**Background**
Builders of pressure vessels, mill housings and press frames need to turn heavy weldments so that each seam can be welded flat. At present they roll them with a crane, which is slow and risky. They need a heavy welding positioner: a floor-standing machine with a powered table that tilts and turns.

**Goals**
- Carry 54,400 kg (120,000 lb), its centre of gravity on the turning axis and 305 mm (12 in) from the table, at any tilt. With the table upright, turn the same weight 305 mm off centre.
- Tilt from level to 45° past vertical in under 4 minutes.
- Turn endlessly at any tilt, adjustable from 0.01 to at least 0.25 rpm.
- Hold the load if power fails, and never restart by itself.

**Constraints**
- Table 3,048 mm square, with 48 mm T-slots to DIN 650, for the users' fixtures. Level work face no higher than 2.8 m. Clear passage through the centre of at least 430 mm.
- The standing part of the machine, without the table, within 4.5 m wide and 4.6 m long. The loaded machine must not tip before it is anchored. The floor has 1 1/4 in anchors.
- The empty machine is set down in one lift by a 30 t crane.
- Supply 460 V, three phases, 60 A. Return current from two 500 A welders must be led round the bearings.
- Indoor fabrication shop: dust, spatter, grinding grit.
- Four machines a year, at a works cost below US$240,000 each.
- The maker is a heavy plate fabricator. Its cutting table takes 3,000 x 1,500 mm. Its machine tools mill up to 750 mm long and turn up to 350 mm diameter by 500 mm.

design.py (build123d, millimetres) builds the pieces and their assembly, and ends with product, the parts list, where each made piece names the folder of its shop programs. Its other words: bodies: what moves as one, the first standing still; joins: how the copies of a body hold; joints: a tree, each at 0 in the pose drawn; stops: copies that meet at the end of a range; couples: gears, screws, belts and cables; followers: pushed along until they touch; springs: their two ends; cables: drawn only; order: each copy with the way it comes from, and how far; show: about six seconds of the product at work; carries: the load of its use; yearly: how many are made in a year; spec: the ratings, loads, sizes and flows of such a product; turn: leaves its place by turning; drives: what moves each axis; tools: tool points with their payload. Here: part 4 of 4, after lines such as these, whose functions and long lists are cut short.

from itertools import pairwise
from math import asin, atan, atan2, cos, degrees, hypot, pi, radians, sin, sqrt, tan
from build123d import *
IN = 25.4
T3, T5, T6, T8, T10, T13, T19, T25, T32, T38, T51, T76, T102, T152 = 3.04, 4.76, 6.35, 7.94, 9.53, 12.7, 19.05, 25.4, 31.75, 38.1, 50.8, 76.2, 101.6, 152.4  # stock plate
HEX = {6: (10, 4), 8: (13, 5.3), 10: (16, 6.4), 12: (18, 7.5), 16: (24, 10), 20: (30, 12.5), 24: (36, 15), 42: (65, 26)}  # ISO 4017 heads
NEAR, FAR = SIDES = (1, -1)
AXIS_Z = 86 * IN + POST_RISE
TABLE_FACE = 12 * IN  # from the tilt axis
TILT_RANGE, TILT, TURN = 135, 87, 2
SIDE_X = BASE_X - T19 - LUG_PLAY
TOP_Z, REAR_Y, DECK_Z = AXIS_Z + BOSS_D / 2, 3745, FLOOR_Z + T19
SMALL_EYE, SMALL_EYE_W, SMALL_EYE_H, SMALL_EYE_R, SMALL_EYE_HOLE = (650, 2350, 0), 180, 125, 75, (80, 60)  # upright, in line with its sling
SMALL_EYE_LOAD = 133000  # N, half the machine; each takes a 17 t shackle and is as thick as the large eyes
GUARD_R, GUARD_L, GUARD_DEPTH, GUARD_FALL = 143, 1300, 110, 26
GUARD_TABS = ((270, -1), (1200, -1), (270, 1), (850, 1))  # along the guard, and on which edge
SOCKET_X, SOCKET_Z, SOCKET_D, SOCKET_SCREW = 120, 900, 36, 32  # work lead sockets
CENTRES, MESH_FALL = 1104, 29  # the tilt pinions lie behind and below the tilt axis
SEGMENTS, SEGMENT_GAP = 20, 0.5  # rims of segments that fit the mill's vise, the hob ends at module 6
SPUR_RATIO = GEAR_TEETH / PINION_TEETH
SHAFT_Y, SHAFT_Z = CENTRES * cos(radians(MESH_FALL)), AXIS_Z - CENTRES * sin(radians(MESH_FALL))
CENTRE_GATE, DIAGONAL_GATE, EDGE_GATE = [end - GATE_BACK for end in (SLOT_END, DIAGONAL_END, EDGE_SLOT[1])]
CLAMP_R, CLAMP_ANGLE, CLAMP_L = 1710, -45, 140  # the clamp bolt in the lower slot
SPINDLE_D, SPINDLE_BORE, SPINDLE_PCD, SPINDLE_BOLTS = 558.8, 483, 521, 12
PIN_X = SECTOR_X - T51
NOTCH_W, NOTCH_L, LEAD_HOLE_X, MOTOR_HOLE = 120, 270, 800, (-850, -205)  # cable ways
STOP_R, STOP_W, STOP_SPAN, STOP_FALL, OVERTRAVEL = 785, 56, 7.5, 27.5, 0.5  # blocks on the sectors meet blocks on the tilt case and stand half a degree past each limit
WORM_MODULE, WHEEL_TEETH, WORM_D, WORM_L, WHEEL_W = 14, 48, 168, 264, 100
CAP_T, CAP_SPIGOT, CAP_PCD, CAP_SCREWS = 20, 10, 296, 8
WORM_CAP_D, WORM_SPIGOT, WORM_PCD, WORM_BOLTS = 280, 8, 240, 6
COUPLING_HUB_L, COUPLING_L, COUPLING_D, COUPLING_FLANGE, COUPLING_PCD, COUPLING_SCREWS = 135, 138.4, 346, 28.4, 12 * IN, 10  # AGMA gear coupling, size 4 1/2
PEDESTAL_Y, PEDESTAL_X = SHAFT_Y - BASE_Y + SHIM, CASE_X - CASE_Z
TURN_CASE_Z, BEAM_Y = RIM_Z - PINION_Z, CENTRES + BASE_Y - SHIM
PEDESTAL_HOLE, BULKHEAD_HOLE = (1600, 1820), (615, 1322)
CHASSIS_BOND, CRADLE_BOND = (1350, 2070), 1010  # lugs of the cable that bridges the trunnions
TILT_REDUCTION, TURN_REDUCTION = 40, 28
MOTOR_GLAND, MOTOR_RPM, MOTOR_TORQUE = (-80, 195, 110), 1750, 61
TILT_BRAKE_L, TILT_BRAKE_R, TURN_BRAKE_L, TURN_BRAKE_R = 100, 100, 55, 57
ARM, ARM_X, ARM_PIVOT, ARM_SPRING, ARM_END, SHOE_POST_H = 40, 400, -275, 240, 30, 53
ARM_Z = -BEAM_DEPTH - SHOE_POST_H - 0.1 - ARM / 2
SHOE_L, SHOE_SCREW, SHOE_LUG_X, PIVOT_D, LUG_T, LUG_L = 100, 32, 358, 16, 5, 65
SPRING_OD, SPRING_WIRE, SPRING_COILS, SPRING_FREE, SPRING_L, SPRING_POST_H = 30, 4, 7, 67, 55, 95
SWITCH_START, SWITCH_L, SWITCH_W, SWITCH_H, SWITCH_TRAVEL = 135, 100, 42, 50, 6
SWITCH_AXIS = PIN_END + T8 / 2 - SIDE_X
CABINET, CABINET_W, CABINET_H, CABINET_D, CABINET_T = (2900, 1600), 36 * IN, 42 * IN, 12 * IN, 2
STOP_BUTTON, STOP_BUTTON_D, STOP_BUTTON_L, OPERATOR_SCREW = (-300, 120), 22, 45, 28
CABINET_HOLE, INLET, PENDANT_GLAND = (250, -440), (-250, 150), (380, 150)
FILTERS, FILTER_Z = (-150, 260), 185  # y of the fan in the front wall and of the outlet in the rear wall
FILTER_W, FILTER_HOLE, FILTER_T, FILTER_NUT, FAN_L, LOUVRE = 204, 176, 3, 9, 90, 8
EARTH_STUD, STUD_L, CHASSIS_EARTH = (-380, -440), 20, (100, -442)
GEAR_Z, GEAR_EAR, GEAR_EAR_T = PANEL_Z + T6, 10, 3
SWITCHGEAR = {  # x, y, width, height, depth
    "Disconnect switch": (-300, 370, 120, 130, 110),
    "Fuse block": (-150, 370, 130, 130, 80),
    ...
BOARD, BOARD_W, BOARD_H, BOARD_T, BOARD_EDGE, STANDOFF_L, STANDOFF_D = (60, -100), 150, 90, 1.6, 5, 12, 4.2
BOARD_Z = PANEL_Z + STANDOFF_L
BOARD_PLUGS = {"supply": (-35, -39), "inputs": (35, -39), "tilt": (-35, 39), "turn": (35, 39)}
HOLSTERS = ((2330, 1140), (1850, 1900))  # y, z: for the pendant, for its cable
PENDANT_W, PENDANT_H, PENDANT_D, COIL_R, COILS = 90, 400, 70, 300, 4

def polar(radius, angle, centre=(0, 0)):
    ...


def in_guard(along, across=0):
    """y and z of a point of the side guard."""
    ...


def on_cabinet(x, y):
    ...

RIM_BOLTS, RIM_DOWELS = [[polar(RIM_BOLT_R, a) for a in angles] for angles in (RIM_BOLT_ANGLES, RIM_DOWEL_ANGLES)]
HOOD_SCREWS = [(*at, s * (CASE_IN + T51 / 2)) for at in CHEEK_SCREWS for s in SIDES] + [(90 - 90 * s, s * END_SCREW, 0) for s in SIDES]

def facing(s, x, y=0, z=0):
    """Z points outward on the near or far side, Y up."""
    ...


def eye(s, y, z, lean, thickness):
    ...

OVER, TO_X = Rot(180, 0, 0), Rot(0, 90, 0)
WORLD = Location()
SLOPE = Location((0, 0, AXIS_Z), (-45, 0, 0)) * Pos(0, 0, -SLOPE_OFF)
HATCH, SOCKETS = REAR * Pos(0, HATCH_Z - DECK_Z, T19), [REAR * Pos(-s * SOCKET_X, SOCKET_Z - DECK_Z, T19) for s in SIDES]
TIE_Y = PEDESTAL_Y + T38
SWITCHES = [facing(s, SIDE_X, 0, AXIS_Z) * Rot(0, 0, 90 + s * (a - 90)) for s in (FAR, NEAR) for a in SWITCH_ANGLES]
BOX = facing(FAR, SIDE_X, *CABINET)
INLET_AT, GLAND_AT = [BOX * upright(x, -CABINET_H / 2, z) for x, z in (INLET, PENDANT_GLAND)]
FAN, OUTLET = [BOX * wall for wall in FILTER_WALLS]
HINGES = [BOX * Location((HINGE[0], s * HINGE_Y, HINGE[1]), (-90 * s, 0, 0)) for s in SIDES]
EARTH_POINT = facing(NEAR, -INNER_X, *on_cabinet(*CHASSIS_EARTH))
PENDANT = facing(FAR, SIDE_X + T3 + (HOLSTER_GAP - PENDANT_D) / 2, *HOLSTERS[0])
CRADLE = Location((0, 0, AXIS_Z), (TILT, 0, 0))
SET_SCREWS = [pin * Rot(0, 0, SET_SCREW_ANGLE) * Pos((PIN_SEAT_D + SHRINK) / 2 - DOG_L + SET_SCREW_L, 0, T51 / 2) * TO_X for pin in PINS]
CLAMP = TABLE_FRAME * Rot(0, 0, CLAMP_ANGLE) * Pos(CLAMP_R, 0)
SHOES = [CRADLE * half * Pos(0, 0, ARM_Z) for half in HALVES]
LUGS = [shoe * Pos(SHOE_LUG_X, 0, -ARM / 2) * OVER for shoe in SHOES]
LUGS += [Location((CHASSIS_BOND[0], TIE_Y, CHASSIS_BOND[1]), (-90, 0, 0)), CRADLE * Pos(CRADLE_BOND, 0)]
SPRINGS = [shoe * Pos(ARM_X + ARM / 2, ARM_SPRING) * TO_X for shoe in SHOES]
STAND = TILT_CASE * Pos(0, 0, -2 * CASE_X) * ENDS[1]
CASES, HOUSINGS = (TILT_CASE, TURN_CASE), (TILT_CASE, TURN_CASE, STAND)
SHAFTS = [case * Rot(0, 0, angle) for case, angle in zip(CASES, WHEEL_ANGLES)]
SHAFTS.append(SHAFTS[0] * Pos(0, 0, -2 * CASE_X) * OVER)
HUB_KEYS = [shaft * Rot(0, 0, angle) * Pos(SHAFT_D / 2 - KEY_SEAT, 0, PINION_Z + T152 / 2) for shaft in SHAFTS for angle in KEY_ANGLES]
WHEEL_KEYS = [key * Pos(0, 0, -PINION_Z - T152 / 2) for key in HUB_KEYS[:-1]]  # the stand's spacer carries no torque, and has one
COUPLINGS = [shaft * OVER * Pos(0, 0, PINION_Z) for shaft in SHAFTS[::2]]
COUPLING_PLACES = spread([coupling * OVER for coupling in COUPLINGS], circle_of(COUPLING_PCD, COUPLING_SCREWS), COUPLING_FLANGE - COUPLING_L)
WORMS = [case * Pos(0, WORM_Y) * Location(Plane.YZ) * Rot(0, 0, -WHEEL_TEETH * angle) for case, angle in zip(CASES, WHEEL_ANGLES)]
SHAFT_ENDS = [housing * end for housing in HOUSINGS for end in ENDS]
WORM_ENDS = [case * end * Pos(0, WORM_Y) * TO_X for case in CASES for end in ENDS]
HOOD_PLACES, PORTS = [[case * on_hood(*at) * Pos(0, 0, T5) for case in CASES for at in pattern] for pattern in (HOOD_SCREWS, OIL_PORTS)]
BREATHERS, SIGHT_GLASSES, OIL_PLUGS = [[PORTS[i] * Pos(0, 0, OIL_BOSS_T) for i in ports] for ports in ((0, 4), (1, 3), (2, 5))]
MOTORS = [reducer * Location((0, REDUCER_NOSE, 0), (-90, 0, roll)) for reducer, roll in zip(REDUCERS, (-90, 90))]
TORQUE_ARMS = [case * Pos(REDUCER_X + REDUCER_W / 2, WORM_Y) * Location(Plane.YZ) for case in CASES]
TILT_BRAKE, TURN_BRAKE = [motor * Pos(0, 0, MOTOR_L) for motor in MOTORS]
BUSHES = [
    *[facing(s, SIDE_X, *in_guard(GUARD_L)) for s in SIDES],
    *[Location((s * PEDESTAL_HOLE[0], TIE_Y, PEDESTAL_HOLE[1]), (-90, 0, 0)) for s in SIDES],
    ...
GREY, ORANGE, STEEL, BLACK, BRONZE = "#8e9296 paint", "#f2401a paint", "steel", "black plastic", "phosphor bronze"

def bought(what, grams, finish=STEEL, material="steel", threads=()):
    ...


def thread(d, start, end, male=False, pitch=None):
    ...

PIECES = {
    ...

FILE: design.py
    "Stop button nut": bought("ring nut M22 x 1.5", 3, BLACK, "PA6", [thread(STOP_BUTTON_D, (0, 0, 0), (0, 0, 6), pitch=1.5)]),
    "Fuse block": bought("fuse block with three class J fuses, 600 V 60 A", 900, BLACK, "PA6"),
    "Main contactor": bought("contactor 460 V 65 A with mirror and auxiliary contacts, coil 115 V", 1400, "grey plastic", "PA6"),
    "Turn drive": bought("sensorless vector drive 460 V 15 hp 24 A with chopper and fused output for the motor's brake", 9000, "dark grey plastic", "PC-ABS"),
    "Braking resistor": bought("braking resistor 40 ohm 1000 W with thermal switch", 2400, "aluminium", "aluminium"),
    "Tilt contactors": bought("interlocked reversing contactors 460 V 32 A, coils 24 V", 2300, "grey plastic", "PA6"),
    "Overload relay": bought("overload relay 460 V, 17 to 25 A", 500, "grey plastic", "PA6"),
    "Brake contactor": bought("contactor with 1 A circuit breaker, 460 V, coil 24 V", 400, "grey plastic", "PA6"),
    "Phase relay": bought("phase-sequence and phase-loss relay 460 V", 150, "grey plastic", "PA6"),
    "Safety relay": bought("two-channel safety relay 24 V with monitored reset", 320, "yellow plastic", "PA6"),
    "Control transformer": bought("fused control transformer 460 V to 115 V, 500 VA", 7500, "black paint"),
    "Power supply": bought("power supply 115 V to 24 V 2.5 A", 450, "aluminium", "aluminium"),
    "Terminal strip": bought("terminal strip, 35 ways with earth terminals, 600 V 57 A", 1300, "grey plastic", "PA6"),
    "Supply inlet": bought("pin and sleeve inlet 480 V 60 A, three phases and earth", 900, "red plastic", "PA6", [thread(63, (0, 0, 0), (0, 0, -14), True, 1.5)]),
    "Cable gland": bought("cable gland M25 x 1.5", 30, BLACK, "PA6", [thread(25, (0, 0, 0), (0, 0, -12), True, 1.5)]),
    "Pendant": bought("pendant station 24 V: two hold-to-run tilt buttons, two momentary turn buttons, turn-off button, lit reset, speed knob and latching stop button", 1500, "yellow plastic", "PP"),
}

# Copies by name


def one(name, k=0):
    return f"{name}-{k + 1}"


def some(name, count, k=0, after=0):
    """The k-th set of so many copies."""
    return [one(name, after + k * count + i) for i in range(count)]


def firsts(names, k=0):
    return [one(name, k) for name in names.split(", ")]


def xyz(vector):
    return [round(v, 5) + 0 for v in vector]


def spot(frame, *point):
    return xyz((frame * Pos(*point)).position)


def way(frame, *direction):
    return xyz(((frame * Pos(*direction)).position - frame.position).normalized())


NOSES, REARS = firsts("Side nose near, Side nose far"), firsts("Side rear near, Side rear far")
CHEEKS = some("Case cheek", 4) + some("Stand cheek", 2)
BASES = some("Case base", 3)
PINION_SHAFTS = ["Tilt shaft-1", "Turn shaft-1", "Tilt shaft-2"]
MOUNTS = ["Pedestal-1", "Beam rear-1", "Pedestal-2"]
BEAM = firsts("Beam top, Beam bottom, Beam front, Beam rear")
TABLE_CORE = [copy for name in ("Centre rib", "Diagonal rib", "Edge rib", "Table pad") for copy in some(name, 8)]


def wheel_keys(k):
    return some("Wheel key", len(WHEEL_KEYS))[2 * k:2 * k + 2]


def on_shaft(k):
    return [PINION_SHAFTS[k], one("Pinion", k), *some("Hub key", 2, k), *wheel_keys(k), *some("Shaft cone", 2, k), *some("Seal sleeve", 2, k)]


def in_drive(k):
    """What stands still in one of the two drives."""
    return [
        *firsts("Case base, Case hood, Breather, Sight glass, Oil plug, Worm cap blind, Worm cap open, Worm seal, Reducer case, Motor stator, Torque arm, Torque bush, Torque post, Torque pin", k),
        *[copy for name in ("Base shim", "Case cheek", "Bearing boss", "Case end", "Shaft cup", "Shaft shim", "Shaft cap", "Shaft seal", "Worm cup", "Worm shim", "Dowel") for copy in some(name, 2, k)],
        *some("Hood screw", len(HOOD_SCREWS), k), *some("Oil boss", 3, k), *some("Case bolt", 8, k), *some("Cap screw", 2 * CAP_SCREWS, k), *some("Worm cap bolt", 2 * WORM_BOLTS, k),
        *some("Mounting bolt", 4, k), one("Grease nipple", 5 + k),
    ]


def half_rim(k):
    """The segments, bolts and dowels on the near sector, the far sector, or one half of the bull gear."""
    return [some(name, count * SEGMENTS // 2, k) for name, count in (("Rim segment", 1), ("Rim bolt", len(RIM_BOLTS)), ("Rim dowel", len(RIM_DOWELS)))]


def on_shoe(k):
    return [*firsts("Shoe arm, Shoe plate, Ground shoe, Cable lug", k), *some("Shoe sleeve", 2, k), *some("Shoe screw", 2, k), one("Guard screw", 12 + k)]


AXES = ("tilt", "turn")
STRIPS = some("Centre strip", 4) + some("Diagonal strip", 4) + some("Edge strip", 8)
SPINDLE = firsts("Spindle neck, Spindle collar, Spindle, Spindle nose")
BODIES = {
    "frame": ["Floor pad-1"],
    "cradle": [
        *BEAM, *[copy for k in (0, 1) for copies in half_rim(k) for copy in copies], *firsts("Housing tube, Turn brake"), *some("Stop block", 4), *some("Limit cam", 4), *some("Cam screw", 8),
        *some("Cable bush", 2, 0, 5), *some("Socket screw", 3, 0, 8), *some("Grease nipple", 2, 1), "Cable lug-4", "Guard screw-16", *in_drive(1),
        *[copy for name in ("Trunnion pin", "Trunnion hub", "Set screw", "Sector web", "Sector doubler", "Bearing seat", "Main cup", "Main seal", "Shoe post", "Spring post", "Pivot screw", "Shoe spring", "Spring guide") for copy in some(name, 2)],
    ],
    "table": [
        *some("Table face", 8), *some("Table back", 8), *TABLE_CORE, *some("Table rim", 4), *STRIPS, *some("Strip end", 16), *some("Slot plug", 16), *some("Plug screw", 32),
        *some("Gear web", 2), *[copy for k in (2, 3) for copies in half_rim(k) for copy in copies], *SPINDLE, *some("Main cone", 2), *some("Dowel", 2, 3),
        *firsts("Table hub, Centre sleeve, Spindle shim, Spindle washer, T-nut, Clamp bolt"), *some("Washer bolt", SPINDLE_BOLTS), *some("Table bolt", 32),
    ],
    "tilt pinions": [
        *on_shaft(0), *on_shaft(2), *firsts("Worm wheel, Stand spacer, Torque tube"), *some("Coupling screw", 2 * COUPLING_SCREWS),
        *[copy for name in ("Coupling hub", "Coupling key", "Tube flange") for copy in some(name, 2)],
    ],
    "turn pinion": [*on_shaft(1), "Worm wheel-2"],
    **{f"{axis} worm": [*firsts("Worm, Worm key, Reducer output, Stub bolt", k), *some("Worm cone", 2, k)] for k, axis in enumerate(AXES)},
    **{f"{axis} rotor": [one("Motor rotor", k), ("Tilt brake disc-1", "Turn brake disc-1")[k]] for k, axis in enumerate(AXES)},
    **{f"shoe {k + 1}": on_shoe(k) for k in range(2)},
    **{f"plunger {k + 1}": [one("Switch plunger", k)] for k in range(4)},
}

# Joins
# Welds are arc welds; their beads and the bevels of butt seams are left out
# The small eyes are bevelled and welded through, with a 10 mm fillet all round, then proof-loaded and crack-tested.
# Weldments that carry a bearing or a gear are stress-relieved; their bores, shoulders and lands are then ground in one holding, but stand among their own piece's steps


def join(how, copy, *others):
    return [[copy, other, how] for other in others]


def weld(copy, *others):
    return join("weld", copy, *others)


def press(copy, *others):
    return join("press", copy, *others)


def seams(copies):
    return [[a, b, "weld"] for a, b in pairwise(copies)]


def base_joins(k):
    front, rear, walls = some("Foot plate front", 2, k), some("Foot plate rear", 2, k), some("Post wall", 4, k)
    joins = weld(one("Foot sole", k), *front, *rear, *some("Floor pad", 3, k))
    for ahead, behind in zip(front, rear):
        joins += weld(ahead, behind, one("Foot top front", k), one("Foot top rear", k), *walls[:2]) + weld(behind, one("Foot top rear", k), *walls[2:])
    for i, (inner, outer) in enumerate((front, rear)):
        joins += weld(inner, one("Cross member", i)) + weld(outer, one("Post lug", 2 * k + i)) + press(one("Cotter", 2 * k + i), one("Post pin", 2 * k + i))
    return joins + weld(front[0], one("Post bar", k))


def chassis_joins(k):
    middle, boss, flange, cap, cheek, floor, pedestal = firsts("Side middle, Trunnion boss, Frame flange, Frame cap, Frame cheek, Floor plate, Pedestal", k)
    ties = some("Cross tie", 2)
    return [
        *weld(NOSES[k], middle, boss, flange, cap, one("Small eye", k)),
        *weld(middle, REARS[k], cap, floor, pedestal, *ties, one("Lifting eye", k)),
        *weld(REARS[k], floor, one("Rear plate", k)),
        *weld(cheek, boss, flange, cap, pedestal, floor, "Front plate-1"),
        *weld(pedestal, cap, floor, *ties),
        *weld(one("Bulkhead", k), pedestal, floor, *ties),
        *weld(one("Rear plate", k), floor, "Hatch frame-1", one("Roof rail", k)),
        *weld(one("Roof rail", k), ties[1]), *weld(floor, "Floor plate-3", "Front plate-1"), *weld(flange, one("Jack pad", k)),
        *press(boss, *some("Trunnion bush", 2, k)),
        *press(NOSES[k], one("Cable bush", k)), *press(pedestal, one("Cable bush", 2 + k)), *press(one("Bulkhead", k), one("Cable bush", 7 + k)),
        *weld(one("Guard face", k), *some("Guard rim", 2, k)),
        *[[one("Guard tab", 4 * k + i), one("Guard rim", 2 * k + (edge > 0)), "weld"] for i, (_, edge) in enumerate(GUARD_TABS)],
    ]


def rim_joins(k, web):
    _, _, dowels = half_rim(k)
    return press(web, *dowels)


def cradle_joins(k):
    web, doubler, hub, seat = firsts("Sector web, Sector doubler, Trunnion hub, Bearing seat", k)
    return [
        *weld(doubler, web, hub, *BEAM, *some("Stop block", 2, k)), *weld(web, hub), *rim_joins(k, web), *weld(BEAM[k], *BEAM[2:], seat), *weld(seat, "Housing tube-1"),
        *press(one("Trunnion pin", k), hub), *press(seat, *firsts("Main cup, Main seal", k)), *weld("Beam bottom-1", *firsts("Shoe post, Spring post", k)),
    ]


def table_joins():
    joins = seams(some("Table face", 8)[i] for i in (0, 3, 2, 5, 4, 7, 6, 1, 0)) + seams(some("Table back", 8)[i] for i in (0, 3, 2, 5, 4, 7, 6, 1, 0))
    for k in range(8):
        core = [*TABLE_CORE[k::8], one("Table rim", k // 2), "Table hub-1"]
        joins += weld(one("Table face", k), *core, "Centre sleeve-1") + weld(one("Table back", k), *core) + weld("Table hub-1", *core[:2])
    for i, (strip, rib) in enumerate(zip(STRIPS, TABLE_CORE[:16:2] + TABLE_CORE[16:24])):
        joins += weld(rib, strip, one("Strip end", i))
    for k in range(2):
        web = one("Gear web", k)
        joins += weld(web, *SPINDLE[:2]) + rim_joins(2 + k, web) + press(one("Dowel", 6 + k), web, "Table hub-1")
    return joins + seams(some("Gear web", 2)) + seams(firsts("Spindle neck, Spindle, Spindle nose")) + press("Spindle neck-1", "Main cone-1")


def housing_joins(k):
    joins = press(PINION_SHAFTS[k], *on_shaft(k)[1:])
    for i in (2 * k, 2 * k + 1):
        boss = one("Bearing boss", i)
        joins += weld(CHEEKS[i], BASES[k], boss) + (weld(CHEEKS[i], *some("Case end", 2, k)) if k < 2 else weld(boss, "Stand tube-1")) + press(boss, one("Shaft cup", i))
        joins += press(one("Shaft cap", i), one("Shaft seal", i)) + press(one("Dowel", i), BASES[k], MOUNTS[k])
    return joins


def drive_joins(k):
    joins = press(PINION_SHAFTS[k], one("Worm wheel", k)) + press(*firsts("Worm, Worm key", k), *some("Worm cone", 2, k))
    for i in (2 * k, 2 * k + 1):
        joins += weld(one("Case end", i), BASES[k]) + press(one("Case end", i), one("Worm cup", i))
    joins += press(one("Worm cap open", k), one("Worm seal", k)) + press(*BODIES[f"{AXES[k]} rotor"]) + weld(one("Case hood", k), *some("Oil boss", 3, k))
    joins += weld(CHEEKS[2 * k], one("Torque post", k)) + press(*firsts("Torque pin, Torque post, Torque bush", k)) + press(*firsts("Torque arm, Torque bush", k))
    return joins + press(PINION_SHAFTS[2 * k], *firsts("Coupling hub, Coupling key", k)) + weld("Torque tube-1", one("Tube flange", k)) + weld(CHEEKS[4 * k], one("Stop block", 4 + k))


COVERS = some("Top cover", 3) + ["Hatch-1"]
JOINS = [
    *[j for k in range(2) for joins in (base_joins, chassis_joins, cradle_joins, drive_joins) for j in joins(k)],
    *[j for k in range(3) for j in housing_joins(k)],
    *table_joins(),
    *weld("Floor plate-3", "Hatch frame-1", "Front plate-1", *some("Bulkhead", 2)),
    *[j for k, cover in enumerate(COVERS) for j in weld(cover, *some("Handle", 2, k))], *press("Hatch frame-1", *some("Hatch peg", 2)),
    *weld("Side rear far-1", "Holster-1", "Pendant pocket-1"), *weld("Holster-2", "Side middle-2"), *join("rests", "Pendant-1", "Holster-1"),
    *press("Cable bush-5", "Side rear far-1"), *press("Cable bush-6", "Beam bottom-1"), *press("Cable bush-7", "Beam rear-1"),
    *press("Panel-1", *some("Standoff", 6)), *press("Cabinet-1", *some("Hinge pin", 2)),
    *[j for k in range(2) for j in press(one("Shoe arm", k), *some("Shoe sleeve", 2, k))],
]

# Motion


def hinge(name, on, frame, moves=None, **more):
    return {"name": name, "type": "hinge", "on": on, "moves": moves or name, "at": spot(frame, 0, 0, 0), "axis": way(frame, 0, 0, 1), **more}


CARRIERS, PINIONS = ("frame", "cradle"), ("tilt pinions", "turn pinion")
JOINTS = [
    hinge("tilt", "frame", CRADLE * TO_X, "cradle", range=[-TILT, TILT_RANGE - TILT]),
    hinge("turn", "cradle", CRADLE, "table"),
    *[hinge(PINIONS[k], CARRIERS[k], CASES[k]) for k in range(2)],
    *[hinge(f"{AXES[k]} {name}", CARRIERS[k], frames[k]) for k in range(2) for name, frames in (("worm", WORMS), ("rotor", MOTORS))],
    *[hinge(f"shoe {k + 1}", "cradle", shoe * Pos(ARM_X, ARM_PIVOT), range=[-1, 0]) for k, shoe in enumerate(SHOES)],
    *[{"name": f"plunger {k + 1}", "type": "slide", "on": "frame", "moves": f"plunger {k + 1}", "at": spot(switch, SWITCH_START, 0, SWITCH_AXIS), "axis": way(switch, 1, 0, 0), "range": [0, SWITCH_TRAVEL]} for k, switch in enumerate(SWITCHES)],
]
IN_MESH = (int((TILT + MESH_FALL) * SEGMENTS / 360), SEGMENTS + int((90 - TURN) * SEGMENTS / 360))
REDUCTIONS = (TILT_REDUCTION, TURN_REDUCTION)
COUPLES = [couple for k, axis in enumerate(AXES) for couple in (
    {"follows": PINIONS[k], "drive": axis, "ratio": -SPUR_RATIO, "between": [one("Pinion", k), one("Rim segment", IN_MESH[k])]},
    {"follows": f"{axis} worm", "drive": PINIONS[k], "ratio": -WHEEL_TEETH, "between": firsts("Worm, Worm wheel", k)},
    {"follows": f"{axis} rotor", "drive": f"{axis} worm", "ratio": REDUCTIONS[k], "between": firsts("Motor rotor, Reducer output", k), "unit": True},
)]
RATIOS = [SPUR_RATIO * WHEEL_TEETH * reduction for reduction in REDUCTIONS]
EFFICIENCY, OVERLOADS = 0.45, (2, 1.5)  # gearbox 0.95, worm 0.49 and spur stage 0.96 together, 0.34 at breakaway; pull-out and drive limit
TOP_RPMS = (MOTOR_RPM, 2400)  # above its rated speed the turn motor keeps its power, and its torque falls
DRIVES = [
    {"joint": axis, "by": firsts("Motor stator, Motor rotor", k), "rated": round(MOTOR_TORQUE * MOTOR_RPM / TOP_RPMS[k] * RATIOS[k] * EFFICIENCY), "peak": round(MOTOR_TORQUE * RATIOS[k] * EFFICIENCY * OVERLOADS[k]), "speed": round(6 * TOP_RPMS[k] / RATIOS[k], 2), "brake": True}
    for k, axis in enumerate(AXES)
]

# Order of assembly

X, Y, Z = (1, 0, 0), (0, 1, 0), (0, 0, 1)
LESS_X, LESS_Y, LESS_Z = (-1, 0, 0), (0, -1, 0), (0, 0, -1)


def put(copies, frame=WORLD, direction=Z, travel=200):
    return [{"put": [copies] if isinstance(copies, str) else list(copies), "from": way(frame, *direction), "travel": travel}]


def in_turn(copies, *how):
    return [step for copy in copies for step in put(copy, *how)]


def along(copies, frames, travel, direction=Z):
    """Each copy from its own side."""
    return [step for copy, frame in zip(copies, frames) for step in put(copy, frame, direction, travel)]


def by_path(copies, frame, *moves):
    return [{"put": [copies] if isinstance(copies, str) else list(copies), "path": [xyz((frame * Pos(*move)).position - frame.position) for move in moves]}]


def group(name, first, *steps):
    return [{"group": name, "steps": [{"put": [first]}, *steps]}]


def base_steps():
    return [
        {"put": some("Floor pad", 6)},
        *[step for name, count in (("Foot sole", 2), ("Foot plate front", 4), ("Foot plate rear", 4), ("Post wall", 8), ("Foot top front", 2), ("Foot top rear", 2), ("Cross member", 2), ("Post bar", 2)) for step in put(some(name, count), travel=700)],
    ]


OUTWARD = [facing(s, 0) for s in SIDES]


def chassis_steps():
    return group(
        "chassis", "Floor plate-3", *put(some("Floor plate", 2)), *put(some("Side middle", 2)), *put(REARS, travel=1800), *put(NOSES, WORLD, LESS_Y),
        *put(some("Pedestal", 2), travel=1800), *in_turn(some("Bulkhead", 2), WORLD, Z, 1800), *in_turn(some("Cross tie", 2), WORLD, Z, 1800),
        *put(some("Rear plate", 2), WORLD, Y), *put("Hatch frame-1", WORLD, Y), *put(some("Roof rail", 2)),
        *put(some("Frame cheek", 2), travel=1800), *put(some("Frame flange", 2), SLOPE, LESS_Z), *put("Front plate-1", SLOPE, LESS_Z), *put(some("Frame cap", 2)),
        *along(some("Trunnion boss", 2), OUTWARD, 400), *put(some("Jack pad", 2), SLOPE, LESS_Z),
        *along([firsts("Lifting eye, Small eye", k) for k in range(2)], OUTWARD, 100), *put(some("Holster", 2), WORLD, LESS_X), *put("Pendant pocket-1", WORLD, LESS_X),
    )


def shaft_steps(k):
    return group(f"shaft {k + 1}", PINION_SHAFTS[k], *along(wheel_keys(k), WHEEL_KEYS[2 * k:], 40, X)) + put(f"@shaft {k + 1}", HOUSINGS[k], Z, 600)


def bearing_steps(k):
    """Bearings, sleeves and caps on both ends of a pinion's shaft, then the pinion."""
    steps = []
    for i in (2 * k, 2 * k + 1):
        end, cap = SHAFT_ENDS[i], f"shaft cap {i + 1}"
        steps += put(firsts("Shaft cone, Shaft cup", i), end, Z, 300) + put(one("Seal sleeve", i), end, Z, 300)
        steps += put(one("Shaft shim", i), end, Z, 300) + group(cap, one("Shaft cap", i), *put(one("Shaft seal", i), end, LESS_Z, 40)) + put("@" + cap, end, Z, 300) + put(some("Cap screw", CAP_SCREWS, i), end, Z, 250)
    return steps + along(some("Hub key", 2, k), HUB_KEYS[2 * k:], 40, X) + put(one("Pinion", k), SHAFTS[k], Z, 200)


def boss_steps(k):
    return along(some("Bearing boss", 2, k), SHAFT_ENDS[2 * k:], 100)


def gearmotor_steps(k):
    motor, arm, name = MOTORS[k], TORQUE_ARMS[k], f"{AXES[k]} gearmotor"
    brake, screws = ((firsts("Tilt brake, Tilt brake disc"), some("Hood screw", 3, 0, 2 * len(HOOD_SCREWS))), (firsts("Turn brake, Turn brake disc"), some("Socket screw", 3, 0, 8)))[k]
    steps = [{"put": firsts("Reducer case, Reducer output, Motor stator, Motor rotor", k)}, *put(brake, motor, Z, 60), *put(screws, motor, Z, 120)]
    steps += in_turn([*firsts("Torque arm, Torque bush", k), some("Mounting bolt", 4, k)], arm, Z, 60)
    return [{"group": name, "steps": steps}, *put(one("Worm key", k), WORMS[k], X, 30), *in_turn(["@" + name, one("Stub bolt", k)], CASES[k], LESS_X, 300)]


def hood_steps(k):
    name, screws = f"{AXES[k]} hood", some("Hood screw", len(HOOD_SCREWS), k)
    steps = group(name, one("Case hood", k), *along(some("Oil boss", 3, k), PORTS[3 * k:], 30)) + put("@" + name, CASES[k], Y, 700)
    for facet in range(0, 181, 45):
        steps += put([screw for screw, (angle, *_) in zip(screws, HOOD_SCREWS) if angle == facet], CASES[k] * Rot(0, 0, facet), X, 40)
    return steps + along(firsts("Breather, Sight glass, Oil plug", k), (BREATHERS[k], SIGHT_GLASSES[k], OIL_PLUGS[k]), 30)

def case_steps(k):
    case, axis = CASES[k], AXES[k]
    steps = put(some("Case end", 2, k), case, Y) + put(some("Case cheek", 2, k), case, Y, 400) + boss_steps(k) + put(one("Torque post", k), case) + put(one("Torque pin", k), case, LESS_X, 50)
    steps += put(one("Worm", k), case, X, 1250) + group(f"{axis} worm cap", one("Worm cap open", k), *put(one("Worm seal", k), case, X, 40))
    for i, cap in enumerate((one("Worm cap blind", k), f"@{axis} worm cap"), 2 * k):
        steps += in_turn([firsts("Worm cone, Worm cup", i), one("Worm shim", i), cap, some("Worm cap bolt", WORM_BOLTS, i)], WORM_ENDS[i], Z, 470)
    steps += put(one("Grease nipple", 5 + k), case, X, 30) + put(one("Worm wheel", k), case, Y, 750) + shaft_steps(k) + bearing_steps(k)
    return group(f"{axis} case", BASES[k], *steps, *hood_steps(k), *gearmotor_steps(k))


def mounting_steps(k, name):
    """On the cradle the way is open; in the chassis a housing, its bolts and its dowels come down from above."""
    aside = [] if k == 1 else [(0, 0, -450), (1300 * (1 - k), 0, 0)]
    way_in = (HOUSINGS[k], Y, 600) if k == 1 else (WORLD, Z, 1500)
    steps = put(some("Base shim", 2, k), *way_in) + put(name, *way_in)
    return steps + [step for copies in (some("Case bolt", 8, k), some("Dowel", 2, k)) for step in by_path(copies, HOUSINGS[k], (0, 310, 0), *aside)]


def tilt_drive_steps():
    stand = group(
        "pinion stand", BASES[2], *put(some("Stand cheek", 2), STAND, Y), *boss_steps(2), *in_turn(["Stand tube-1", "Grease nipple-5"], STAND, Y, 600),
        *put("Stand spacer-1", STAND, Z, 350), *shaft_steps(2), *bearing_steps(2),
    )
    steps = case_steps(0) + stand
    for k, name in enumerate(("tilt case", "pinion stand")):
        steps += group(f"coupled {name}", "@" + name, *put(one("Coupling key", k), COUPLINGS[k], X, 40), *put(one("Coupling hub", k), COUPLINGS[k]))
        steps += mounting_steps(2 * k, f"@coupled {name}")
    return steps


def timing_steps():
    """With the cradle in its bushes: the cross shaft between the two couplings, and the fixed stops."""
    steps = group("cross shaft", "Torque tube-1", *along(some("Tube flange", 2), OUTWARD, 50)) + put("@cross shaft", travel=1500)
    for k, s in enumerate(SIDES):
        for behind in SIDES:
            screws = [screw for screw, place in zip(some("Coupling screw", COUPLING_SCREWS, k), COUPLING_PLACES[k * COUPLING_SCREWS:]) if behind * (place.position.Y - SHAFT_Y) > 0]
            steps += by_path(screws, WORLD, (s * 60, 0, 0), (0, behind * 160, 0), (0, 0, 1500))
        steps += by_path(one("Stop block", 4 + k), WORLD, (0, *polar(140, 180 - STOP_FALL)), (-s * 300, 0, 0), (0, 0, 1500))
    return steps


def rim_steps(k, frame):
    segments, bolts, dowels = half_rim(k)
    return in_turn([segments[::2], segments[1::2], bolts, dowels], frame, LESS_Z)


def cradle_steps():
    steps = put(BEAM[2:], CRADLE) + put("Bearing seat-2", CRADLE, LESS_Z) + put("Housing tube-1", CRADLE, Z, 400) + put("Bearing seat-1", CRADLE) + put("Beam top-1", CRADLE)
    for k, out in enumerate(OUTWARD):
        steps += group(f"sector {k + 1}", one("Trunnion hub", k), *in_turn(firsts("Sector doubler, Sector web", k), out))
        steps += put(f"@sector {k + 1}", out) + put(some("Stop block", 2, k), out, LESS_Z) + rim_steps(k, out)
    steps += put(some("Shoe post", 2) + some("Spring post", 2), CRADLE, LESS_Z) + put(some("Grease nipple", 2, 1), CRADLE, LESS_Y)
    steps += along(some("Cable bush", 2, 0, 5), BUSHES[5:], 60) + in_turn(["Cable lug-4", "Guard screw-16"], CRADLE)
    return case_steps(1) + group("cradle", "Beam bottom-1", *steps, *mounting_steps(1, "@turn case"))


def table_steps():
    """The upper seal is slipped over the collar and the upper cone shrunk on behind it; its cup is chilled before the table goes in."""
    steps = in_turn(some("Table face", 7, 0, 1) + ["Table hub-1", "Centre sleeve-1"] + some("Table rim", 4) + TABLE_CORE + [STRIPS, some("Strip end", 16)] + some("Table back", 8), CRADLE, LESS_Z)
    steps += by_path("T-nut-1", CLAMP, (DIAGONAL_GATE - CLAMP_R, 0, 0), (0, 0, -200)) + in_turn([some("Slot plug", 16), some("Plug screw", 32), some("Dowel", 2, 3), "@bull gear"], CRADLE, LESS_Z)
    gear = group("bull gear", "Gear web-1", *in_turn(["Gear web-2", *SPINDLE], CRADLE, LESS_Z), *rim_steps(2, CRADLE), *rim_steps(3, CRADLE))
    return gear + group("table", "Table face-1", *steps, *in_turn([some("Table bolt", 32), "Main seal-1", firsts("Main cone, Main cup")], CRADLE, LESS_Z, 700))


def shoe_steps(k):
    shoe = SHOES[k]
    arm = group(f"shoe {k + 1}", one("Shoe arm", k), *in_turn(firsts("Shoe plate, Ground shoe", k), shoe, LESS_X, 50), *in_turn([some("Shoe sleeve", 2, k), some("Shoe screw", 2, k)], shoe, X, 80), *in_turn([one("Cable lug", k), one("Guard screw", 12 + k)], shoe, LESS_Z, 50))
    return arm + in_turn([f"@shoe {k + 1}", *firsts("Pivot screw, Shoe spring", k)], shoe, LESS_Z, 100) + put(one("Spring guide", k), shoe, X, 100)


def cabinet_steps():
    panel = group(
        "panel", "Panel-1", *put(some("Standoff", 6), BOX, LESS_Z, 30), *put([one(name) for name in SWITCHGEAR], BOX), *put(some("Pan screw", 2 * len(SWITCHGEAR), 0, 4), BOX, Z, 350),
        *put("Relay board-1", BOX, Z, 350), *put(some("Board screw", 6), BOX, Z, 350),
    )
    door = group("door", "Cabinet door-1", *put(firsts("Disconnect handle, Stop button"), BOX, Z, 60), *put([*some("Pan screw", 2, 0, 12 + 2 * len(SWITCHGEAR)), "Stop button nut-1"], BOX, LESS_Z, 60))
    return [
        *put("Cabinet-1", BOX), *put(some("Guard screw", 4, 2), BOX, Z, 350), *put("Cable bush-5", BOX, Z, 350), *put(firsts("Supply inlet, Cable gland"), BOX, LESS_Y, 50),
        *panel, *put("@panel", BOX, Z, 350), *put(some("Panel screw", 4), BOX, Z, 350), *put("Earth screw-1", EARTH_POINT, Z, 50),
        *along(firsts("Filter fan, Outlet filter"), (FAN, OUTLET), 110), *along([some("Pan screw", 4, k, 4 + 2 * len(SWITCHGEAR)) for k in range(2)], (FAN, OUTLET), 30),
        *door, *put("@door", BOX), *along(some("Hinge pin", 2), HINGES, 200), *put(some("Socket screw", 4), BOX, Z, 50),
    ]


def cover_steps(k):
    out = OUTWARD[k]
    guard = group(f"guard {k + 1}", one("Guard face", k), *in_turn(some("Guard rim", 2, k), out, LESS_Z), *put(some("Guard tab", 4, k), out, LESS_Z))
    return put(firsts("Cable bush, Drain plug, Hand hole cover", k), out) + guard + put(f"@guard {k + 1}", out) + put(some("Guard screw", 4, k) + some("Hand hole screw", 4, k), out)


def switch_steps(k):
    out = OUTWARD[1 - k]
    return in_turn([some("Limit cam", 2, k), some("Cam screw", 4, k), *[firsts("Limit switch, Switch plunger", i) for i in (2 * k, 2 * k + 1)], some("Switch screw", 4, k)], out)


def lid_steps(k, direction):
    name = f"lid {k + 1}"
    return group(name, COVERS[k], *put(some("Handle", 2, k), WORLD, direction)) + put("@" + name, WORLD, direction)


ORDER = [
    *base_steps(), *chassis_steps(), *put("@chassis", travel=400), *along([some("Post lug", 2, k) for k in range(2)], OUTWARD, 100),
    *[step for k, s in enumerate(SIDES) for copies in (some("Post pin", 2, k), some("Hood screw", 2, k, 2 * len(HOOD_SCREWS) + 3)) for step in by_path(copies, WORLD, (-s * 130, 0, 0), (0, 250, 0), (0, 0, 1700))],
    *put(some("Cotter", 4), travel=150),
    *along([["Trunnion bush-1", "Trunnion bush-4"], ["Trunnion bush-2", "Trunnion bush-3"]], OUTWARD[::-1], 150), *put(some("Grease nipple", 2)),
    *put(some("Cable bush", 2, 1) + some("Cable bush", 2, 0, 7), WORLD, Y, 60), *[step for copy in ("Cable lug-3", "Guard screw-15") for step in by_path(copy, WORLD, (0, 300, 0), (0, 0, 600))],
    *tilt_drive_steps(), *cradle_steps(),
    *by_path("@cradle", WORLD, (0, *polar(80, 180 - MESH_FALL)), (0, *polar(1500, 70))),
    *along(some("Trunnion pin", 2), OUTWARD, 550), *along(some("Set screw", 2), SET_SCREWS, 80), *timing_steps(),
    *table_steps(), *put("@table", CRADLE, Z, 800),
    *put(firsts("Main cone, Main cup", 1), CRADLE, LESS_Z, 120), *in_turn(["Main seal-2", "Spindle shim-1", "Spindle washer-1"], CRADLE, LESS_Z, 140),
    *by_path(some("Washer bolt", SPINDLE_BOLTS), CRADLE, (0, 0, -140), (0, 1800, 0)),
    *shoe_steps(0), *shoe_steps(1), *switch_steps(0), *switch_steps(1),
    *put(some("Work socket", 2) + some("Hatch peg", 2), WORLD, Y), *put(some("Socket screw", 4, 1), WORLD, Y), *cabinet_steps(), *put("Pendant-1", travel=250),
    *cover_steps(0), *cover_steps(1), *put("Data plate-1", WORLD, X), *put(some("Pan screw", 4), WORLD, X),
    *[step for k in range(3) for step in lid_steps(k, Z)], *put(some("Cover screw", 18)), *lid_steps(3, Y), *put(some("Cover screw", 6, 3), WORLD, Y),
    *put("Clamp bolt-1", CLAMP),
]

# Cables


def cable(d, corners, bend=0, finish="black rubber"):
    """Straight from corner to corner, each a body and a point, and bent round them at four diameters or as widely as given."""
    bodies, points = [body for body, _ in corners], [Vector(point) for _, point in corners]
    runs = [b - a for a, b in pairwise(points)]
    through = [(bodies[0], points[0], runs[0])]
    for body, point, (come, go) in zip(bodies[1:], points[1:], pairwise(runs)):
        slope = tan(radians(come.get_angle(go)) / 2)
        back = max(3.4 * d * slope, min((bend or 4 * d) * slope, 0.48 * come.length, 0.48 * go.length), 2)
        through += [(body, point - come.normalized() * back, come), (body, point + go.normalized() * back, go)]
    through.append((bodies[-1], points[-1], runs[-1]))
    return {"d": d, "finish": finish, "through": [[body, xyz(point), xyz(run.normalized())] for body, point, run in through]}


def on(body, frame, *points):
    return [(body, spot(frame, *point)) for point in points]


def lane(corners, offset):
    """Beside a bundle's middle line, keeping its place in the bundle round each corner."""
    points, offset, beside = [Vector(point) for _, point in corners], Vector(offset), []
    ways = [(b - a).normalized() for a, b in pairwise(points)]
    for point, come, go in zip(points, ways[:1] + ways, ways + ways[-1:]):
        mitre = (come + go).normalized()
        beside.append(xyz(point + offset - come * (offset.dot(mitre) / come.dot(mitre))))
        offset -= mitre * (2 * offset.dot(mitre))
    return [(body, point) for (body, _), point in zip(corners, beside)]


def top(name, across=0, edge=1):
    """x and y of a terminal on the upper edge of a piece of switchgear."""
    x, y, _, h, _ = SWITCHGEAR[name]
    return x + across, y + edge * h / 2


def bottom(name, across=0):
    return top(name, across, -1)


def plug(name, across=0):
    return BOARD[0] + BOARD_PLUGS[name][0] + across, BOARD[1] + BOARD_PLUGS[name][1]


def wire(d, level, start, end=None, *turns):
    """Across the panel from terminal to terminal, or straight down to the strip; the turns between are a y, an x, a y."""
    points = [start]
    for i, value in enumerate(turns):
        points.append((value, points[-1][1]) if i % 2 else (points[-1][0], value))
    points += [(end[0], turns[-1]), end] if turns else [end or top("Terminal strip", start[0])]
    return cable(d, on("frame", BOX, *[(x, y, GEAR_Z + level) for x, y in points]))


GUARD_X, STRIP_LEVEL, PLUG_LEVEL = SIDE_X + 80, GEAR_Z + 24, BOARD_Z + BOARD_T + 3 - GEAR_Z
HOLE_Y, HOLE_Z = on_cabinet(*CABINET_HOLE)
GLAND_X, GLAND_Y, GLAND_Z = MOTOR_GLAND


def to_guard(s):
    """The bundle's middle line from behind the pedestal into the side guard."""
    x, z = PEDESTAL_HOLE
    return on("frame", WORLD, (s * x, TIE_Y + 300, z), (s * x, PEDESTAL_Y - 150, z), (s * x, *in_guard(GUARD_L)), (s * GUARD_X, *in_guard(GUARD_L)))


def through_trunnion(s):
    return on("frame", WORLD, (s * GUARD_X, 0, AXIS_Z)) + on("cradle", CRADLE, (s * (PIN_X - 90), 0, 0), (s * (PIN_X - 190), 0, -130))


def from_strip(x, across, up, *rest):
    """From the terminal strip through the cabinet's back, in its lane of the bundle."""
    _, y = bottom("Terminal strip")
    middle = on("frame", BOX, (*CABINET_HOLE, STRIP_LEVEL)) + on("frame", WORLD, (-PEDESTAL_HOLE[0], HOLE_Y, HOLE_Z)) + list(rest)
    return on("frame", BOX, (x, y, STRIP_LEVEL), (x, y - 35, STRIP_LEVEL)) + lane(middle, (0, -across, up))


def to_cradle(*place):
    x, z = MOTOR_HOLE
    return from_strip(*place, *to_guard(FAR), *through_trunnion(FAR), *on("cradle", CRADLE, (x, 200, z), (x, BEAM_Y + 80, z)))


def along_floor(d, x, across, up, end):
    return from_strip(x, across, up) + on("frame", WORLD, *[(at, HOLE_Y - 4 * across, DECK_Z + d / 2 + 1) for at in (250 - PEDESTAL_HOLE[0], end)])


def to_tilt_drive(d, x, across, up, height):
    """Along the floor, and up to the hole in the near bulkhead."""
    hole_x, hole_z = BULKHEAD_HOLE
    return along_floor(d, x, across, up, hole_x) + on("frame", WORLD, (hole_x, TIE_Y + 300, DECK_Z + d / 2 + 1), (hole_x, TIE_Y + 300, hole_z + height))


def to_switch(k, x, across, up):
    s, end = (FAR, NEAR)[k // 2], SWITCH_START + SWITCH_L
    guard = to_guard(s) + on("frame", WORLD, (s * GUARD_X, *in_guard(800)))
    start = from_strip(x, across, up, *guard) if s == FAR else along_floor(8, x, across, up, PEDESTAL_HOLE[0] - 250) + lane(guard, (22, 0, 10 * k - 25))
    return start + on("frame", SWITCHES[k], (end + 80, 0, SWITCH_H / 2), (end, 0, SWITCH_H / 2))


def bond():
    """From the chassis through the near trunnion to the cradle."""
    aside = 19
    across = PEDESTAL_HOLE[0] - aside - CHASSIS_BOND[0]
    middle = lane([*to_guard(NEAR), *on("frame", WORLD, (GUARD_X, 0, AXIS_Z)), *on("cradle", CRADLE, (PIN_X - 40, 0, 0))], (-aside, 0, 0))
    start = on("frame", LUGS[2], (LUG_L, 0, 11), (across, 0, 11), (across, 0, 300))
    return start + middle + on("cradle", LUGS[3], (LUG_L + 60, 0, 11), (LUG_L, 0, 11))


def work_lead(k):
    """From a socket through the near trunnion to a ground shoe; the second goes round the spindle."""
    s, low = SIDES[k], ARM_Z - ARM / 2 - 11
    start = on("frame", SOCKETS[k], (0, 0, -50), (0, 0, -250 - 60 * k)) + on("frame", WORLD, (PEDESTAL_HOLE[0], HOLE_Y, SOCKET_Z - s * 20))
    middle = [*to_guard(NEAR), *through_trunnion(NEAR), *on("cradle", CRADLE, (LEAD_HOLE_X, 0, -200), (LEAD_HOLE_X, 0, low))]
    last = on("cradle", CRADLE, (650, -430, low - 30), (-580, -430, low - 30), (-580, 0, low)) if k else on("cradle", CRADLE, (580, 0, low))
    return start + lane(middle, (0, 0, s * 14)) + last + on(f"shoe {k + 1}", LUGS[k], (LUG_L, 0, 11))


def pendant_cable():
    """Ten metres, hung in turns on the upper holster."""
    (y, z), (_, strip), (gland, _) = HOLSTERS[1], bottom("Terminal strip"), PENDANT_GLAND
    square = ((-COIL_R, 14), (COIL_R, 14), (COIL_R, 14 - 2 * COIL_R), (-COIL_R, 14 - 2 * COIL_R))
    turns = [(-SIDE_X - 72 + 3.7 * i, y + square[i % 4][0], z + square[i % 4][1]) for i in range(4 * COILS + 1)]
    inside = on("frame", BOX, (gland - 36, strip, STRIP_LEVEL), (gland - 36, strip - 35, STRIP_LEVEL)) + on("frame", GLAND_AT, (0, 0, -60), (0, 0, 150))
    sag = (turns[0][0], y - COIL_R, CABINET[1] - CABINET_H / 2 - 150)
    return inside + on("frame", WORLD, sag, *turns) + on("frame", PENDANT, (0, z + 14 - HOLSTERS[0][1], PENDANT_D / 2), (0, PENDANT_H + 50, PENDANT_D / 2))


def from_inlet(x, *corners):
    return on("frame", INLET_AT, (x, 0, -14), (x, 0, -90)) + on("frame", BOX, *corners)


def earth(*corners):
    """From the cabinet's stud."""
    return cable(6, on("frame", BOX, (*EARTH_STUD, CABINET_T + STUD_L), *corners), finish="green rubber")


(EARTH_X, EARTH_Y), (MAINS_X, MAINS_Y), (FAN_X, FAN_Y) = EARTH_STUD, top("Disconnect switch"), top("Terminal strip", 330)
CABLES = [
    cable(18, to_cradle(250, 0, 12) + on("cradle", MOTORS[1], (GLAND_X - 100, GLAND_Y, -200), (GLAND_X - 100, GLAND_Y, GLAND_Z), MOTOR_GLAND)),
    cable(10, to_cradle(220, -15, 15) + on("cradle", TURN_BRAKE, (-160, 225, -625), (-160, 225, -150), (-160, 0, TURN_BRAKE_L - 16), (-TURN_BRAKE_R - 20, 0, TURN_BRAKE_L - 16))),
    cable(18, to_tilt_drive(18, 170, -10, -14, 12) + on("frame", MOTORS[0], MOTOR_GLAND)),
    cable(10, to_tilt_drive(10, 320, 10, -14, -18) + on("frame", WORLD, (BULKHEAD_HOLE[0], TIE_Y - 45, BULKHEAD_HOLE[1] - 18)) + on("frame", TILT_BRAKE, *[(-TILT_BRAKE_R - out, 0, TILT_BRAKE_L - 16) for out in (80, 20)])),
    *[cable(8, to_switch(k, *place)) for k, place in enumerate(((280, 15, 20), (300, 16, 8), (290, 27, -3), (195, 0, -29)))],
    cable(20, bond(), finish="green rubber"),
    *[cable(20, work_lead(k)) for k in range(2)],
    cable(14, pendant_cable(), COIL_R),
    cable(12, from_inlet(8, (-420, -400, 150), (-420, MAINS_Y + 55, 75), (MAINS_X, MAINS_Y + 55, 75), (MAINS_X, MAINS_Y, 75))),
    cable(6, from_inlet(-8, (EARTH_X + 60, EARTH_Y, CABINET_T + STUD_L), (*EARTH_STUD, CABINET_T + STUD_L)), finish="green rubber"),
    earth((EARTH_X, EARTH_Y + 50, STRIP_LEVEL), (EARTH_X + 50, EARTH_Y + 70, STRIP_LEVEL), (*bottom("Terminal strip", EARTH_X + 50), STRIP_LEVEL)),
    earth((EARTH_X, EARTH_Y - 50, 90), (EARTH_X + 250, EARTH_Y - 50, 230), (*EARTH_STUD, 230), (*EARTH_STUD, CABINET_D - STUD_L)),
    cable(6, from_strip(130, -24, -2) + on("frame", EARTH_POINT, (0, 0, 108), (0, 0, HEX[8][1])), finish="green rubber"),
    cable(6, on("frame", BOX, (FAN_X, FAN_Y, STRIP_LEVEL), (FAN_X, FILTERS[0], STRIP_LEVEL), (FAN_X, FILTERS[0], FILTER_Z - 83), (CABINET_W / 2 - FAN_L, FILTERS[0], FILTER_Z - 83))),
    cable(6, on("frame", BOX, (*STOP_BUTTON, CABINET_D + CABINET_T - STOP_BUTTON_L), (*STOP_BUTTON, 215), (-435, 60, 215), (-435, -200, 215), (-315, -200, STRIP_LEVEL), (*top("Terminal strip", -315), STRIP_LEVEL))),
    wire(5, 40, bottom("Fuse block", 50), top("Phase relay"), 283),
    wire(5, 26, bottom("Phase relay"), top("Safety relay"), -20),
    wire(8, 26, bottom("Safety relay")),
    wire(5, 12, top("Tilt contactors", 80), top("Brake contactor", 15), 225),
    wire(10, 50, bottom("Disconnect switch"), bottom("Fuse block", -30), 262),
    wire(10, 50, top("Fuse block"), top("Main contactor", -20), 480),
    wire(10, 28, bottom("Main contactor", -30), top("Tilt contactors"), 245),
    wire(10, 50, bottom("Main contactor", 5), top("Turn drive", -50), 260, 75, 495),
    wire(6, 28, bottom("Main contactor", -12), top("Brake contactor", -12)),
    wire(10, 50, bottom("Tilt contactors", 60), bottom("Overload relay", -20), 22),
    wire(10, 26, bottom("Overload relay", 25)),
    wire(6, 26, bottom("Brake contactor", -20)),
    wire(10, 26, bottom("Turn drive", 30)),
    wire(6, 26, bottom("Turn drive", 0)),
    wire(6, 26, bottom("Turn drive", 90), bottom("Braking resistor"), 15),
    wire(6, 12, bottom("Fuse block", 30), top("Control transformer"), 275, -395, -5),
    wire(6, 26, bottom("Control transformer", 40), bottom("Power supply", -20), -195),
    wire(6, 26, bottom("Control transformer", -20)),
    wire(6, 22, top("Terminal strip", -335), top("Main contactor", 15), -215, -405, 465),
    wire(6, PLUG_LEVEL, bottom("Power supply", 20), plug("supply", -5), -200),
    wire(6, PLUG_LEVEL, plug("inputs")),
    wire(6, PLUG_LEVEL, plug("tilt"), bottom("Tilt contactors", -60), 15),
    wire(6, PLUG_LEVEL, plug("turn"), bottom("Turn drive", -70), 0),
    wire(6, PLUG_LEVEL, plug("supply", 5)),
    wire(6, 40, bottom("Turn drive", -75)),
]

product = {
    "name": "Welding positioner",
    "yearly": 4,
    "pieces": PIECES,
    "bodies": BODIES,
    "joins": JOINS,
    "joints": JOINTS,
    "couples": COUPLES,
    "stops": [{"joint": "tilt", "at": at, "between": [one("Stop block", k), "Stop block-5"]} for k, at in enumerate((-TILT - OVERTRAVEL, TILT_RANGE - TILT + OVERTRAVEL))],
    "followers": [
        *[{"joint": f"shoe {k + 1}", "between": [one("Ground shoe", k), "Spindle washer-1"], "toward": 1} for k in range(2)],
        *[{"joint": f"plunger {k + 1}", "between": firsts("Switch plunger, Limit cam", k), "toward": -1} for k in range(4)],
    ],
    "springs": [{"copy": one("Shoe spring", k), "from": [f"shoe {k + 1}", spot(spring, 0, 0, 0)], "to": ["cradle", spot(spring, 0, 0, SPRING_L)]} for k, spring in enumerate(SPRINGS)],
    "drives": DRIVES,
    "carries": [{"on": some("Table face", 8), "newtons": 534000}],
    "tools": [{"on": "Centre sleeve-1", "at": spot(CRADLE, 0, 0, TABLE_FACE + 12 * IN), "payload_kg": 54400}],
    # 460 V, three phases and earth, 60 A: inlet, disconnect switch, fuses, phase relay, main contactor, and from there
    #   tilt motor, 21 A: reversing contactors and overload relay, 4 x 6 mm2 along the floor and through the near bulkhead
    #   tilt brake, 0.3 A: brake contactor with its breaker, pulled in by either tilt contactor, 3 x 1.5 mm2 beside it
    #   turn motor, 21 A, 32 A peak: vector drive with its resistor, 4 x 6 mm2 screened, through the far trunnion
    #   turn brake, 0.2 A: the drive's brake output, 3 x 1.5 mm2 beside it
    # 115 V, 4 A, from the transformer: fan, power supply, and through the safety relay the main contactor's coil
    # 24 V, 2.5 A, from the power supply: safety relay, relay board, coils of the tilt and brake contactors, the pendant's buttons, the four limit switches (2 x 1 mm2 each)
    #   from the board's supply plug 3 x 1 mm2 go to the strip: fused 24 V and 0 V for the safety relay, and the return from the main contactor's auxiliary contact
    #   the safety relay watches the stop buttons on pendant and door, the two final limit switches and the phase relay; any of them drops the main contactor, which stops both motors and sets both brakes
    #   it resets only by the pendant's button, and only with the main and tilt contactors open; off a final limit the cradle is inched with that switch bridged at the strip
    #   the main contactor's auxiliary contact feeds the board's relays, and the turn relays hold themselves, so nothing starts again after a stop or a power cut
    # 10 V, from the drive: the pendant's speed knob, 3 x 0.5 mm2 screened to the strip, apart from the motor's cable
    # Earth: inlet to the cabinet's stud, from there to the door and the strip, from the strip to the chassis and, in their cables, to motors and brakes
    # The cores that run together between two pieces of switchgear are drawn as one cable
    # Welding current, 2 x 500 A: from the two sockets through the near trunnion to the shoes, 120 mm2 each; a bond of 120 mm2 from cradle to chassis keeps stray current out of the bushes and the earth cores
    "cables": CABLES,
    "order": ORDER,
    "show": [
        {"move": {"tilt": -TILT}, "seconds": 1.5},
        {"move": {"tilt": -42, "turn": 90}, "seconds": 1.5},
        {"move": {"turn": 180}, "seconds": 1},
        {"move": {"tilt": TILT_RANGE - TILT}, "seconds": 1.5},
        {"move": {"tilt": 0}, "seconds": 1},
    ],
    "spec": {
        "grams": 25_000_000, "volts": 460, "watts": 22400,
        "loads": [
            {"joint": "tilt", "newton_metres": 325000}, {"joint": "turn", "newton_metres": 163000},
            *[{"on": one("Small eye", k), "newtons": SMALL_EYE_LOAD, "way": Z, "at": spot(eye(s, *SMALL_EYE, T38), SMALL_EYE_HOLE[0] / 2, SMALL_EYE_H / 2, T38 / 2)} for k, s in enumerate(SIDES)],
        ],
        "flows": [{"of": "air", "bar": 0.001, "in": spot(FAN, 0, LOUVRE, FILTER_T), "out": spot(OUTLET, 0, LOUVRE, FILTER_T)}],
    },
}
